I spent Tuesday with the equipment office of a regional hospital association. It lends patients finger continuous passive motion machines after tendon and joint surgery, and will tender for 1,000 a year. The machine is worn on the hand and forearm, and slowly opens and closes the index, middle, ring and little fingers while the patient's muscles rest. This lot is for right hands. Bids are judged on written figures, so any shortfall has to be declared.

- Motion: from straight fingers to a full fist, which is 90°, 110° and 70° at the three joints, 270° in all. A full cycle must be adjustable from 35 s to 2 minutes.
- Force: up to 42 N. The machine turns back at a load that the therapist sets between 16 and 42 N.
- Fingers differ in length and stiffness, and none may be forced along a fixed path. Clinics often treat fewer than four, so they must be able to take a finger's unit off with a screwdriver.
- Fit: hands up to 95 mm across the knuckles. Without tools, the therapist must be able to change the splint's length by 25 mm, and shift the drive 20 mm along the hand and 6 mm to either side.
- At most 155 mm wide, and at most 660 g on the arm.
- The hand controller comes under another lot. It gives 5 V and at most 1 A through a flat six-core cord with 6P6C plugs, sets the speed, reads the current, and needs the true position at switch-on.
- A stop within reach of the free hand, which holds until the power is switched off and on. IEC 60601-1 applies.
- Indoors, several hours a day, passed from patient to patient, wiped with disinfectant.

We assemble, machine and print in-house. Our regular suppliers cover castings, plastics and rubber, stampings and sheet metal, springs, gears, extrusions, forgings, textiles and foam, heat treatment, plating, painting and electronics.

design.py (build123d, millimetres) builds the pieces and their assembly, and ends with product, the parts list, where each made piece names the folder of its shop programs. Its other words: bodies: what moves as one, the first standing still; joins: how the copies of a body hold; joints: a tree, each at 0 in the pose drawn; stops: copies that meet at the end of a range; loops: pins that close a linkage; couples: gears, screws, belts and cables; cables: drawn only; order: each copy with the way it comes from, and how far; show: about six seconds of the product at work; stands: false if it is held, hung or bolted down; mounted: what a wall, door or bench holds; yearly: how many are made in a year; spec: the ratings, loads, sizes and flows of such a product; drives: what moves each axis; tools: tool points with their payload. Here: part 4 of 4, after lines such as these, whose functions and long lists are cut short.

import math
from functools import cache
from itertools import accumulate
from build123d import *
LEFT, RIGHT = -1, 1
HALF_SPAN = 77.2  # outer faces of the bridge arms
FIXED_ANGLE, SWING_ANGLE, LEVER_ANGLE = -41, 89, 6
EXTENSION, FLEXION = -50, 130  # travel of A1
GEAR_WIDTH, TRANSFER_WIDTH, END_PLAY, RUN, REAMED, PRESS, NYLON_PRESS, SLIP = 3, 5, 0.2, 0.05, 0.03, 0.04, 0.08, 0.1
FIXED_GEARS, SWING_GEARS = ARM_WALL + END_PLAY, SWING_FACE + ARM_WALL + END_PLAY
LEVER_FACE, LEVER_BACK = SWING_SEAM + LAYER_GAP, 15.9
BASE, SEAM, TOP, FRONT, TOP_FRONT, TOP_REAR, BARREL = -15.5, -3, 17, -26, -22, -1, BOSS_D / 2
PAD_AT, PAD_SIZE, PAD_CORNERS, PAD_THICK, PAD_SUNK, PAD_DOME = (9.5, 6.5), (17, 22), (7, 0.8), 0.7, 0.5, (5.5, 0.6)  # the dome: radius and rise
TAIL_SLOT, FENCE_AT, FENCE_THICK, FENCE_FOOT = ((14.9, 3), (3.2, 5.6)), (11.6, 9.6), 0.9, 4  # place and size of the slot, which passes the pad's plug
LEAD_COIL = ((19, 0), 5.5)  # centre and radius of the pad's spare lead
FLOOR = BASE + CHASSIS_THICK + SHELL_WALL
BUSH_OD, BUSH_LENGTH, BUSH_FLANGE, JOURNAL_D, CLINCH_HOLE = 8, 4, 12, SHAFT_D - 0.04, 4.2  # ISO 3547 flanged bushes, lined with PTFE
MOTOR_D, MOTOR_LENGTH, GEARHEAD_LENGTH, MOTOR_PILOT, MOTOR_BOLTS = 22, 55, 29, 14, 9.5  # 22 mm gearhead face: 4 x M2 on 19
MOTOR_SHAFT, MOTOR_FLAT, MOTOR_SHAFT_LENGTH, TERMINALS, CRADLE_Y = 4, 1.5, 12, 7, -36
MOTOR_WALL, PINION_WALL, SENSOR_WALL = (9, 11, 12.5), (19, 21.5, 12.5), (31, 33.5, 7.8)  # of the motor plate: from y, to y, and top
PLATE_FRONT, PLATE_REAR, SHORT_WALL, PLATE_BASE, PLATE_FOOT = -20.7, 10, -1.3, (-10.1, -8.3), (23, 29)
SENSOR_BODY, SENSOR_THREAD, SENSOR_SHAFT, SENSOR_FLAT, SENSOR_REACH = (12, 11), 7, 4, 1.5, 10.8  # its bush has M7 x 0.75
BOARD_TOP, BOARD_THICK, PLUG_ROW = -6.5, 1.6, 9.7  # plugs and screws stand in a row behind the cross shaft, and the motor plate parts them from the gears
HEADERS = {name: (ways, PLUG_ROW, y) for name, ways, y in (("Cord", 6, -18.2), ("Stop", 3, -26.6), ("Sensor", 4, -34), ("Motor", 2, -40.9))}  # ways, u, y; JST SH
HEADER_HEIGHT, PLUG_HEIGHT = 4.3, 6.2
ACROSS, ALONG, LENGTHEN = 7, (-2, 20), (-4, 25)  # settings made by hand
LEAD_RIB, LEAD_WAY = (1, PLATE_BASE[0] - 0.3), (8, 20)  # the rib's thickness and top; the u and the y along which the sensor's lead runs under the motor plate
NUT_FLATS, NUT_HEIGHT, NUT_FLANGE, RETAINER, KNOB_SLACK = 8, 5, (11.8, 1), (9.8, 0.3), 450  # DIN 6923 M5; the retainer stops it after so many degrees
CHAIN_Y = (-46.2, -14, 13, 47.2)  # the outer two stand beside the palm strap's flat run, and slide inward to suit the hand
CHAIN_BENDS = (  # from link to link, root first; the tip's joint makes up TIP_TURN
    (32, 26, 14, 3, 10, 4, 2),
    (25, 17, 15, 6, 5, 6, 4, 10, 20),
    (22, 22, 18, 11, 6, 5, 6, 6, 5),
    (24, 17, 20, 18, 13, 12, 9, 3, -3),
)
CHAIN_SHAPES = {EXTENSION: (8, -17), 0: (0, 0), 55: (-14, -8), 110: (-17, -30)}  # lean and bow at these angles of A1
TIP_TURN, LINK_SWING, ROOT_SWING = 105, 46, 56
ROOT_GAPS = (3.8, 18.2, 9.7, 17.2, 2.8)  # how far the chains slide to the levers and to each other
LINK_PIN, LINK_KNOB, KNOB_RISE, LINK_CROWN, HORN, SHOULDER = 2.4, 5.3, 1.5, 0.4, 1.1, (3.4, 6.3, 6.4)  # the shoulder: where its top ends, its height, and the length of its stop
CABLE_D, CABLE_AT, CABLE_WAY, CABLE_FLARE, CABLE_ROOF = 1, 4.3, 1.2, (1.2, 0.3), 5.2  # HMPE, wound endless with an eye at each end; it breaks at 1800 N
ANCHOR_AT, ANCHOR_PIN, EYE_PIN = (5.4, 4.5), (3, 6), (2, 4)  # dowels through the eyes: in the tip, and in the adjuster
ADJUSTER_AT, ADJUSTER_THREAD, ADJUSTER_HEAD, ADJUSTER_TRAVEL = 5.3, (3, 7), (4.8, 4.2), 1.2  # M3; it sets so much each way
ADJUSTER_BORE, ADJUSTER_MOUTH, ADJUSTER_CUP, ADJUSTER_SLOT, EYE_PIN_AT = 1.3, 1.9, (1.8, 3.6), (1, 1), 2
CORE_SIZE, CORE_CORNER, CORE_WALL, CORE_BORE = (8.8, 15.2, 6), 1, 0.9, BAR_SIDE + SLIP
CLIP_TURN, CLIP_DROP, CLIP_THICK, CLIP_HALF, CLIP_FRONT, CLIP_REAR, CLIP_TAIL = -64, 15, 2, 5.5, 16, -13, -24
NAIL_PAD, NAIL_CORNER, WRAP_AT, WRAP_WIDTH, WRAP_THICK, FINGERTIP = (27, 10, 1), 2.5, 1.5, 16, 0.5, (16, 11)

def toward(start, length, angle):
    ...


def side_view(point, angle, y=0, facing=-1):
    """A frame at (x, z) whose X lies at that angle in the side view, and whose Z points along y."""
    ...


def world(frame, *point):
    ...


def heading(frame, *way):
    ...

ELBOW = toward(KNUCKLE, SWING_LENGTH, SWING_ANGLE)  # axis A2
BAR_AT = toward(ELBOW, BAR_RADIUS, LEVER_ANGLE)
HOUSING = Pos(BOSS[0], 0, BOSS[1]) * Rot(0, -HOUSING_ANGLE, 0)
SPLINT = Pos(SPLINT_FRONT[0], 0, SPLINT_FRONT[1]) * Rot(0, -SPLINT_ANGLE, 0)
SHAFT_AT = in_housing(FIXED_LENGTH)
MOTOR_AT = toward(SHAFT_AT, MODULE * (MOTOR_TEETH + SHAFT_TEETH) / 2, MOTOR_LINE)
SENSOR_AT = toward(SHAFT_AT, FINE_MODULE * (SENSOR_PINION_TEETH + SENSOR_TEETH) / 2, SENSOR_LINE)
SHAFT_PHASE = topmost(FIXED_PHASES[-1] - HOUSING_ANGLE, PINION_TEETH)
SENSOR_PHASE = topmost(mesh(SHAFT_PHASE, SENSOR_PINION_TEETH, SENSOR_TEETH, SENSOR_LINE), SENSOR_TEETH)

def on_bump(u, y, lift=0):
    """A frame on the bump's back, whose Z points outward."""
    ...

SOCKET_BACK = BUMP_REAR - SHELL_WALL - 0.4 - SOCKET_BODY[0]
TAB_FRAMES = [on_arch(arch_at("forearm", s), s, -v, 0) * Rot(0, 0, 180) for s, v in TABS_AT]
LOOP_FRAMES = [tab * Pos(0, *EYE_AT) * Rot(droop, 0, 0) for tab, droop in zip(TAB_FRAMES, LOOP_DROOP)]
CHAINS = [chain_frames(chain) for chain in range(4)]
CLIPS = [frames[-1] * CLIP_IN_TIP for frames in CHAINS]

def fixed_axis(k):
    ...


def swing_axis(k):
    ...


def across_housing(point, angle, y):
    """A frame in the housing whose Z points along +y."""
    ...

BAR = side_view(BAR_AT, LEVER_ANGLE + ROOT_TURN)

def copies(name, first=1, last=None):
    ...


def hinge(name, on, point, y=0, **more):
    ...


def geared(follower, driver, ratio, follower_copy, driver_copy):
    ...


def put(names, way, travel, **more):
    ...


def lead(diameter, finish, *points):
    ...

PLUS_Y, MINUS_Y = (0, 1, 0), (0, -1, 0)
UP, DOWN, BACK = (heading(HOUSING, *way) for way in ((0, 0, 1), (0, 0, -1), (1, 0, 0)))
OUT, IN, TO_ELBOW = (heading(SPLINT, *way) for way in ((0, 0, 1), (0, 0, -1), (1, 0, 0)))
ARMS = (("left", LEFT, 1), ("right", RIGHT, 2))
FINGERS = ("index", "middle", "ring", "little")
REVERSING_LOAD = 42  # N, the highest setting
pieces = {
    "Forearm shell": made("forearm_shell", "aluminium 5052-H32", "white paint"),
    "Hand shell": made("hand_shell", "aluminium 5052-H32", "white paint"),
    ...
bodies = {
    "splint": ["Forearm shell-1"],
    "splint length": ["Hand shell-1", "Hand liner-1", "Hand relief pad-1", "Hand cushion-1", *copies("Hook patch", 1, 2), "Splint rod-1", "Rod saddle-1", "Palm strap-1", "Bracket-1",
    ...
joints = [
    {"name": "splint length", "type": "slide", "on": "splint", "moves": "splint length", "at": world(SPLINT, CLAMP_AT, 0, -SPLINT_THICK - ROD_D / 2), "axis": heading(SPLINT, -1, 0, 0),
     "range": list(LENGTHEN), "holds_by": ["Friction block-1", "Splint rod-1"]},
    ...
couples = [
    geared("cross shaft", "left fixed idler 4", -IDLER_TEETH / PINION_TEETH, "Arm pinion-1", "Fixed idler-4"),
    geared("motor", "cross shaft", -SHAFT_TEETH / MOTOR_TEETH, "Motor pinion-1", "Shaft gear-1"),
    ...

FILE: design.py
joins = [
    ["Forearm liner-1", "Forearm shell-1", "glue"], ["Hand liner-1", "Hand shell-1", "glue"],
    *[[f"{part} relief pad-1", f"{part} {layer}-1", "glue"] for part in ("Forearm", "Hand") for layer in ("liner", "cushion")],
    ["Wrist strap-1", "Forearm shell-1", "glue"], ["Arm strap-1", "Forearm shell-1", "glue"],  # the free end clings to its own back by hook and loop
    ["Palm strap-1", "Hook patch-2", "sew"],  # it clings to both patches by hook and loop, and peels off
    ["Clamp stud-1", "Stud plate-1", "press"],  # clinched: the sheet flows into the stud's knurled groove
    ["Knob nut-1", "Lock knob-1", "press"], ["Knob retainer-1", "Clamp stud-1", "press"], ["Shaft bush-3", "Motor plate-1", "press"], ["Shaft bush-4", "Motor plate-1", "press"],
    ["Motor pinion-1", "Gearmotor shaft-1", "glue"],  # retaining compound, on the flat
    ["Spring pin-1", "Cross shaft-1", "press"], ["Spring pin-2", "Cross shaft-1", "press"],
    ["Stop pad-1", "Housing top-1", "glue"],
    ["Coiled cord-1", "Cord socket-1", "press"],  # the plug is held by its latch, and the cord hangs limp and stretches
    *[[f"{name} header-1", "Drive board-1", "solder"] for name in HEADERS],
    *[[f"{name} lead plug-1", f"{name} header-1", "press"] for name in HEADERS],  # held by the plug's own friction lock
    *[[f"Clinch nut-{k}", "Chassis-1", "press"] for k in (1, 2)],  # clinched from inside, so that the screw draws it into the sheet
    *[join for k in (1, 2) for join in ([f"Hook patch-{k}", "Hand shell-1", "glue"], [f"Rivet cap-{k}", f"Rivet post-{k}", "crimp"], [f"Strap loop-{k}", f"Loop tab-{k}", "linked"],
                                        [f"Loop roller-{k}", f"Strap loop-{k}", "snap"], [f"Shaft bush-{k}", "Chassis-1", "press"])],
]

order = []
for name, side, n in ARMS:
    inward, cover, lever = (0, -side, 0), f"{name.title()} fixed cover-1", f"{name.title()} lever-1"
    fixed_pins, fixed_rings = (copies(part, 3 * n - 2, 3 * n) for part in ("Fixed idler pin", "Fixed pin ring"))
    swing_rings = copies("Swing pin ring", 4 * n - 3, 4 * n)
    swing_pins, fixed_idlers, swing_idlers, fixed_bushes, swing_bushes = (copies(part, 4 * n - 3, 4 * n) for part in ("Swing idler pin", "Fixed idler", "Swing idler", "Idler bush", "Swing idler bush"))
    bodies[f"{name} swing arm"] = [f"Swing case-{n}", f"Swing cover-{n}", f"Hinge wheel-{n}", f"Lever axle-{n}", *swing_pins, *swing_rings]
    for k in (1, 2, 3, 4):
        bodies[f"{name} fixed idler {k}"], bodies[f"{name} swing idler {k}"] = [fixed_idlers[k - 1], fixed_bushes[k - 1]], [swing_idlers[k - 1], swing_bushes[k - 1]]
        joints += [hinge(f"{name} fixed idler {k}", "housing", fixed_axis(k), side * (HALF_SPAN - FIXED_GEARS - GEAR_WIDTH / 2)),
                   hinge(f"{name} swing idler {k}", f"{name} swing arm", swing_axis(k), side * (HALF_SPAN - SWING_GEARS - GEAR_WIDTH / 2))]
    couples += [geared(f"{name} swing idler 1", "A1" if side == LEFT else "A1 right", 1, swing_idlers[0], f"Sun axle-{n}"),
                *[geared(f"{name} swing idler {k + 1}", f"{name} swing idler {k}", -1, swing_idlers[k], swing_idlers[k - 1]) for k in (1, 2, 3)]]
    joins += [[cover, f"Fixed case-{n}", "weld"], [f"Swing cover-{n}", f"Swing case-{n}", "weld"],  # by ultrasound, over greased gears; an arm is changed whole
              [f"Lever gear-{n}", lever, "glue"],  # retaining compound, round the dogs
              [f"Hinge wheel-{n}", f"Swing case-{n}", "press"], [f"Idler sleeve-{n}", cover, "press"],
              *[[ring, cover, "press"] for ring in fixed_rings], *[[ring, f"Swing cover-{n}", "press"] for ring in swing_rings],
              *[[pin, f"Fixed case-{n}", "press"] for pin in fixed_pins], *[[pin, f"Swing case-{n}", "press"] for pin in (*swing_pins, f"Lever axle-{n}")],
              *[[*pair, "press"] for pair in zip(fixed_bushes + swing_bushes, fixed_idlers + swing_idlers)]]
    order += [  # both arms are loaded in one jig, with the pinion's flat and the lever at the same angle to the swing arm
        *[{"group": f"{name} idler {k}", "steps": [put(idler, inward, 0), put(bearing, inward, 10)]} for k, (idler, bearing) in enumerate(zip(fixed_idlers + swing_idlers, fixed_bushes + swing_bushes), 1)],
        {"group": f"{name} lever", "steps": [put(lever, inward, 0), put(f"Lever gear-{n}", (0, side, 0), 10)]},
        {"group": f"{name} swing cover", "steps": [put(f"Swing cover-{n}", inward, 0), put(swing_rings, (0, side, 0), 10)]},
        {"group": f"{name} fixed cover", "steps": [put(cover, inward, 0), put(fixed_rings, (0, side, 0), 10)]},
        {"group": f"{name} swing arm", "steps": [
            put(f"Swing case-{n}", inward, 0), put(f"Hinge wheel-{n}", (0, side, 0), 10), put([*swing_pins, f"Lever axle-{n}"], inward, 20), put(f"Sun axle-{n}", inward, 20),
            *[put(f"@{name} idler {k}", inward, 15) for k in (5, 6, 7, 8)], put(f"@{name} lever", inward, 20), put(f"@{name} swing cover", inward, 25)]},
        {"group": f"{name} bridge arm", "steps": [
            put(f"Fixed case-{n}", inward, 0), put(fixed_pins, inward, 20), *[put(f"@{name} idler {k}", inward, 20) for k in (1, 2, 3, 4)], put(f"Idler sleeve-{n}", inward, 20),
            put(f"Arm pinion-{n}", inward, 20), put(f"@{name} swing arm", inward, 25), put(f"@{name} fixed cover", inward, 25), put(f"Hinge screw-{n}", inward, 15)]},
    ]

chain_cables, chain_hinges, first_link = [], [], 1
for chain, (finger, frames) in enumerate(zip(FINGERS, CHAINS)):
    colour, n, count = ("Black", 2 * chain - 1, len(frames) - 2) if chain else ("Blue", 1, len(frames) - 2)
    halves = [copies(f"{colour} root half", n, n + 1), *[copies("Link half", first_link + 2 * k, first_link + 2 * k + 1) for k in range(count)], copies(f"{colour} tip half", n, n + 1)]
    names = [f"{finger} root", *[f"{finger} link {k + 1}" for k in range(count)], f"{finger} tip"]
    first_link += 2 * count
    adjusters, eye_pins, anchors = (copies(name, 2 * chain + 1, 2 * chain + 2) for name in ("Cable adjuster", "Eye pin", "Anchor pin"))
    ring, grip, screw, screw_nut, spring, holder, pad, tape = (
        f"{name}-{chain + 1}" for name in ("Root core", "Grip cord", "Tip screw", "Tip nut", "Chain lock", "Finger clip", "Nail pad", "Finger wrap"))
    bodies.update({name: list(pair) for name, pair in zip(names, halves)})
    bodies[names[0]] += [ring, grip, *adjusters, *eye_pins]
    bodies[names[-1]] += [*anchors, screw, screw_nut, spring, holder, pad, tape]
    joints.append({"name": names[0], "type": "slide", "on": "bar", "moves": names[0], "at": world(frames[0], 0, 0, 0), "axis": list(PLUS_Y), "range": [-ROOT_GAPS[chain], ROOT_GAPS[chain + 1]],
                   "holds_by": [grip, "Drive bar-1"]})
    chain_hinges.append(names[1:])
    for name, parent, frame, bend in zip(names[1:], names, frames[1:], (*CHAIN_BENDS[chain], TIP_TURN - sum(CHAIN_BENDS[chain]))):
        swing = ROOT_SWING if parent == names[0] else LINK_SWING
        # The chain is held at both ends, by the bar and by the patient's fingertip; its two cables keep the sum of its bends the same
        led = {"holds_by": "load"} if name == names[-1] else {"limp": True}
        joints.append(hinge(name, parent, world(frame, 0, 0, 0)[::2], CHAIN_Y[chain], range=[-swing - bend, swing - bend], **led))
    joins += [*[[*pair, "weld"] for pair in halves[:-1]], *[[*pair, "press"] for pair in zip(eye_pins, adjusters)], [holder, spring, "snap"], [pad, holder, "glue"], [tape, holder, "glue"]]
    for way in (-1, 1):
        stations = [(names[0], frames[0], x, y) for x, y in ((EYE_PIN[0] / 2 - EYE_PIN_AT - ADJUSTER_TRAVEL - CORE_SIZE[0] / 2, ADJUSTER_AT), (CORE_SIZE[0] / 2 - 1, ADJUSTER_AT))]
        stations += [(name, frame, (HORN + CABLE_ROOF) / 2, CABLE_AT) for name, frame in zip(names[1:-1], frames[1:])]
        stations.append((names[-1], frames[-1], ANCHOR_AT[0] - ANCHOR_PIN[0] / 2, ANCHOR_AT[1]))
        chain_cables.append({"d": CABLE_D, "finish": "#9a9da0 fabric", "through": [[name, world(frame, x, way * y, 0), heading(frame, 1, 0, 0)] for name, frame, x, y in stations]})
    order += [  # each eye pin goes through its cable's eye; the adjusters are screwed home while the other eyes go over the anchor pins
        *[{"group": f"{finger} cable {k}", "steps": [put(screw_part, MINUS_Y, 0), put(pin, MINUS_Y, 8)]} for k, (screw_part, pin) in enumerate(zip(adjusters, eye_pins), 1)],
        {"group": f"{finger} core", "steps": [put(ring, MINUS_Y, 0), put(grip, MINUS_Y, 10), *[put(f"@{finger} cable {k}", heading(frames[0], -1, 0, 0), 12) for k in (1, 2)]]},
        {"group": f"{finger} clip", "steps": [put(holder, MINUS_Y, 0), put(pad, heading(CLIPS[chain], 0, -1, 0), 10), {"put": [tape], "in_place": "wound"}]},
        {"group": f"{finger} chain", "steps": [
            *[put(pair[0], MINUS_Y, 12) for pair in reversed(halves)], put(f"@{finger} core", MINUS_Y, 15), put(anchors, MINUS_Y, 15),
            *[put(pair[1], MINUS_Y, 12) for pair in halves], put(spring, heading(frames[-1], 1, 0, 0), 20),
            put(screw_nut, PLUS_Y, 10), put(screw, MINUS_Y, 15), put(f"@{finger} clip", MINUS_Y, 15)]},  # in use, each clip is first taped to its nail
    ]

order += [
    {"group": "motor", "steps": [put(["Gearmotor-1", "Gearmotor shaft-1"], PLUS_Y, 0), put("Motor pinion-1", PLUS_Y, 15)]},
    {"group": "motor plate", "steps": [
        put("Motor plate-1", PLUS_Y, 0), {"put": ["Shaft bush-3"], "path": [[0, BUSH_LENGTH, 0], heading(HOUSING, 0, 0, 20)]}, put("Shaft bush-4", MINUS_Y, 20), put("@motor", MINUS_Y, 20), put(copies("Motor screw", 1, 4), PLUS_Y, 30),
        put("Sensor gear-1", UP, 25), put(["Position sensor-1", "Sensor shaft-1"], PLUS_Y, 15), put("Set screw-1", heading(across_housing(SENSOR_AT, SENSOR_PHASE, 0), 1, 0, 0), 12)]},
    {"group": "board", "steps": [put("Drive board-1", UP, 0), put([f"{name} header-1" for name in HEADERS], UP, 10)]},
    {"group": "top", "steps": [put("Housing top-1", UP, 0), put("Stop pad-1", UP, 10)]},
    {"group": "stud", "steps": [put("Stud plate-1", UP, 0), put("Clamp stud-1", UP, 20)]},
    {"group": "knob", "steps": [put("Lock knob-1", DOWN, 0), put("Knob nut-1", UP, 10)]},
    {"group": "drive", "steps": [
        put("Chassis-1", UP, 0), put("Clinch nut-1", PLUS_Y, 10), put("Clinch nut-2", MINUS_Y, 10), put("@stud", UP, 40), put("Housing bottom-1", UP, 35),
        put(copies("Chassis screw", 1, 2), DOWN, 12), put("@board", UP, 30), put(copies("Board screw", 1, 2), UP, 25), put("Cord socket-1", UP, 20), put([f"{name} lead plug-1" for name in HEADERS if name != "Stop"], UP, 15),
        put("Shaft bush-1", MINUS_Y, 20), put("Shaft bush-2", PLUS_Y, 20), put("@motor plate", UP, 35), put(copies("Plate screw", 1, 2), DOWN, 12),
        *[{"put": [gear], "path": [heading(HOUSING, 1.6, 0, 0), heading(HOUSING, 0, 0, 30)]} for gear in ("Shaft gear-1", "Sensor pinion-1")], put("Cross shaft-1", PLUS_Y, 147),
        put(copies("Spring pin", 1, 2), heading(across_housing(SHAFT_AT, SHAFT_PHASE, 0), 1, 0, 0), 20),
        put("Stop lead plug-1", UP, 15), put("@top", UP, 30), put(copies("Housing screw", 1, 4), DOWN, 25),  # plugged in while the top lies beside the drive; its spare lead is then coiled behind the fence
        put("@left bridge arm", MINUS_Y, 20), put("@right bridge arm", PLUS_Y, 20), put("Arm screw-1", MINUS_Y, 25), put("Arm screw-2", PLUS_Y, 25),
        put("Slider-1", DOWN, 20), put("@knob", DOWN, 15), put("Knob retainer-1", DOWN, 10)]},
    {"group": "chain bar", "steps": [put("Drive bar-1", PLUS_Y, 0), *[put(f"@{finger} chain", PLUS_Y, 127) for finger in FINGERS]]},
    *[{"group": f"loop {k}", "steps": [put(f"Strap loop-{k}", OUT, 0), put(f"Loop roller-{k}", heading(SPLINT * frame, 0, 1, 0), 10), {"put": [f"Loop tab-{k}"], "along": f"Strap loop-{k}"}]}
      for k, frame in enumerate(LOOP_FRAMES, 1)],
    put("Forearm shell-1", OUT, 0),
    *[step for k, frame in enumerate(TAB_FRAMES, 1) for step in (put(f"Rivet post-{k}", heading(SPLINT * frame, 0, 0, -1), 10), put(f"@loop {k}", heading(SPLINT * frame, 0, 0, 1), 15),
                                                                  put(f"Rivet cap-{k}", heading(SPLINT * frame, 0, 0, 1), 10))],
    put("Splint rod-1", IN, 15), put("Friction block-1", IN, 15), put("Rod clamp-1", IN, 15), put(copies("Guide screw", 1, 4), OUT, 12),
    put("Hand shell-1", OUT, 40), put(copies("Hook patch", 1, 2), OUT, 10), put("Bracket-1", OUT, 15), put("Rod saddle-1", IN, 15), put(copies("Bracket screw", 1, 2), OUT, 15),
    put("Forearm liner-1", TO_ELBOW, 160), put("Hand liner-1", IN, 40), put(["Forearm relief pad-1", "Hand relief pad-1"], IN, 50), put(["Forearm cushion-1", "Hand cushion-1"], IN, 50),
    {"put": ["Wrist strap-1", "Arm strap-1", "Palm strap-1"], "in_place": "threaded"},
    put("@drive", BACK, 35), put("@chain bar", heading(BAR, 0, -1, 0), 12), put(copies("Bar screw", 1, 2), heading(BAR, 0, -1, 0), 15),
    put("Coiled cord-1", BACK, 15),
]


def stroke(angle, seconds):
    """The chains lean and bow as the fingers lead them; their cables keep the sum of the bends the same."""
    lean, bow = CHAIN_SHAPES[angle]
    move = {"A1": angle}
    for names in chain_hinges:
        for k, name in enumerate(names):
            share = math.pi * (k + 0.5) / len(names)
            move[name] = round(lean * math.cos(share) + bow * math.cos(2 * share), 1)
    return {"move": move, "seconds": seconds}


def over_plug(name, aside):
    _, u, y = HEADERS[name]
    return (u, y + aside, BOARD_TOP + PLUG_HEIGHT), (0, 0, -1)


def socket_lead(k, finish):
    """One of six, in a bundle behind the cross shaft."""
    pin, u, w = k - 2.5, 0.6 * (k % 2), 0.6 * (k // 2)
    return lead(0.6, finish, ((SOCKET_BACK, -pin, SEAM + 1), (-1, 0, 0)), ((PLUG_ROW + u, -8, 1.5 + w), (0, -1, 0.6)), ((PLUG_ROW + u, -14.5 - pin / 2, 4 + w), MINUS_Y), over_plug("Cord", -pin))


def stop_lead(way):
    """Three spare turns lie over the socket, so that the top shell can be laid aside with its pad still plugged in."""
    turns = []
    for k in range(12):
        angle = 270 + 90 * k
        turns.append(((*toward(LEAD_COIL[0], LEAD_COIL[1] + 0.3 * way, angle), FENCE_FOOT + 0.25 * (14 - k)), (*toward((0, 0), 1, angle + 90), 0)))
    start = world(on_bump(TAIL_SLOT[0][0], TAIL_SLOT[0][1] + way / 2, -PAD_SUNK), 0, 0, 0)
    return lead(0.5, "grey plastic", (start, (0, 0, -1)), *turns, ((11.5 + way / 3, -11, 7), (-0.4, -1, 0.1)), ((9.5 + way / 3, -21, 6.5), (0, -1, -0.4)), over_plug("Stop", way))


product = {
    "name": "Finger continuous passive motion machine",
    "yearly": 1000,
    "pieces": pieces,
    "bodies": bodies,
    "joins": joins,
    "joints": joints,
    "couples": couples,
    "loops": [{"between": ["right swing arm", "bar"], "at": [ELBOW[0], RIGHT * (HALF_SPAN - LEVER_FACE), ELBOW[1]], "axis": [0, -1, 0]}],
    "stops": [
        {"joint": "splint length", "at": LENGTHEN[0], "between": ["Hand shell-1", "Rod clamp-1"]},
        {"joint": "splint length", "at": LENGTHEN[1], "between": ["Splint rod-1", "Rod clamp-1"]},
        {"joint": "drive along", "at": ALONG[0], "between": ["Clamp stud-1", "Bracket-1"]},
        *[{"joint": "drive across", "at": way * ACROSS, "between": ["Chassis-1", "Slider-1"]} for way in (-1, 1)],
        {"joint": "knob", "at": 0, "between": ["Knob nut-1", "Bracket-1"]},
        {"joint": "knob", "at": KNOB_SLACK, "between": ["Knob nut-1", "Knob retainer-1"]},
    ],
    # 2 N m x 27/17 x 45/15 gives 4.2 N m even at 45%, and 5 within the supply's 1 A from 48%; with lined bushes the eleven meshes pass about 60%.
    # 9.5 rpm gives 12 deg/s. The controller reverses at the set current.
    "drives": [{"joint": "A1", "by": ["Gearmotor-1", "Gearmotor shaft-1"], "rated": 4.2, "peak": 5, "speed": 12, "brake": False}],
    "tools": [{"on": "Drive bar-1", "at": [BAR_AT[0], 0, BAR_AT[1]], "payload_kg": 4.3}],  # it carries nothing: this is the highest reversing load
    # Supply: 5 V, 1 A at most, from the hand controller (cells or adapter; a case of its own) through the cord, the socket and a 1.5 A PTC fuse.
    # Motor, 0.9 A: a bridge of four 4 A MOSFETs on the drive board, by the motor leads; the controller sets IN1 and IN2 and reads the load from the supply's current.
    # Position sensor, 20 mA: by its lead to the board; its PWM goes through the cord, so the motor's current doesn't shift the reading, and the controller stops if the pulses fail.
    # Stop pad, normally closed: by its two leads to a latch on the board. A press, a broken lead or a loose plug clears it; a fifth MOSFET then cuts the bridge's supply,
    # the low sides brake the motor, and RUN tells the controller. It stays so until the supply is switched off and on.
    "cables": [
        *[socket_lead(k, f"{colour} plastic") for k, colour in enumerate(("red", "black", "yellow", "green", "blue", "white"))],
        *[lead(0.8, colour, ((MOTOR_AT[0], MOTOR_WALL[0] - MOTOR_LENGTH - 2, MOTOR_AT[1] + way * TERMINALS), (1, 0, 0)), ((0, -47.5, 7.5 + way), (1, 0, 0.4 - 0.4 * way)),
               ((7, -44 - way / 2, 7.5 + way / 2), (1, 1, -0.6)), over_plug("Motor", -way / 2)) for way, colour in ((1, "red plastic"), (-1, "black plastic"))],
        *[stop_lead(way) for way in (-1, 1)],
        lead(1.2, "grey plastic", ((SENSOR_AT[0], SENSOR_WALL[1] + SENSOR_BODY[1], SENSOR_AT[1]), PLUS_Y), ((-12.5, 48.5, -2), (-0.6, -0.3, -1)), ((-17, 41, -8.5), (-0.5, -1, -0.3)),
             *[((PLATE_FRONT - 1.1, y, FLOOR + 1), MINUS_Y) for y in (33, LEAD_WAY[1] + 4)], *[((u, LEAD_WAY[1], FLOOR + 1), (1, 0, 0)) for u in (PLATE_FRONT + 2.9, LEAD_WAY[0] - 4)],
             *[((LEAD_WAY[0], y, FLOOR + 1), MINUS_Y) for y in (LEAD_WAY[1] - 4, MOTOR_WALL[0])],
             ((8.8, 0, -6), (0, -1, 1)), ((8.5, -8, 6), (-0.2, -1, 0.8)), ((6, -22, 9.5), MINUS_Y), ((8.5, -31, 6), (0.4, -1, -0.8)), over_plug("Sensor", 0)),
        *chain_cables,
    ],
    "order": order,
    "show": [stroke(angle, seconds) for angle, seconds in ((EXTENSION, 1.2), (0, 0.8), (55, 0.8), (110, 1.2), (55, 1), (0, 1))],
    "stands": False,
    "mounted": ["Forearm liner-1"],  # it is worn: the straps hold it to the patient's forearm and palm
    "spec": {
        "grams": 660,
        "volts": 5,
        "watts": 5,
        "loads": [*[{"on": "Drive bar-1", "newtons": REVERSING_LOAD, "way": heading(side_view(ELBOW, angle), 0, 1, 0), "at": [BAR_AT[0], 0, BAR_AT[1]]}
                    for angle in (LEVER_ANGLE, SWING_ANGLE)],  # square to the lever, and to the swing arm
                  *[{"on": f"Finger clip-{k + 1}", "newtons": newtons, "way": heading(CLIPS[k], *way), "at": world(CLIPS[k], WRAP_AT, -CLIP_THICK, 0)}  # shared by four fingers, or taken by a stiff one
                    for k, newtons, way in ((0, REVERSING_LOAD / len(FINGERS), (0, 1, 0)), (1, REVERSING_LOAD / len(FINGERS), (0, -1, 0)), (2, REVERSING_LOAD, (0, -1, 0)))]],
    },
}
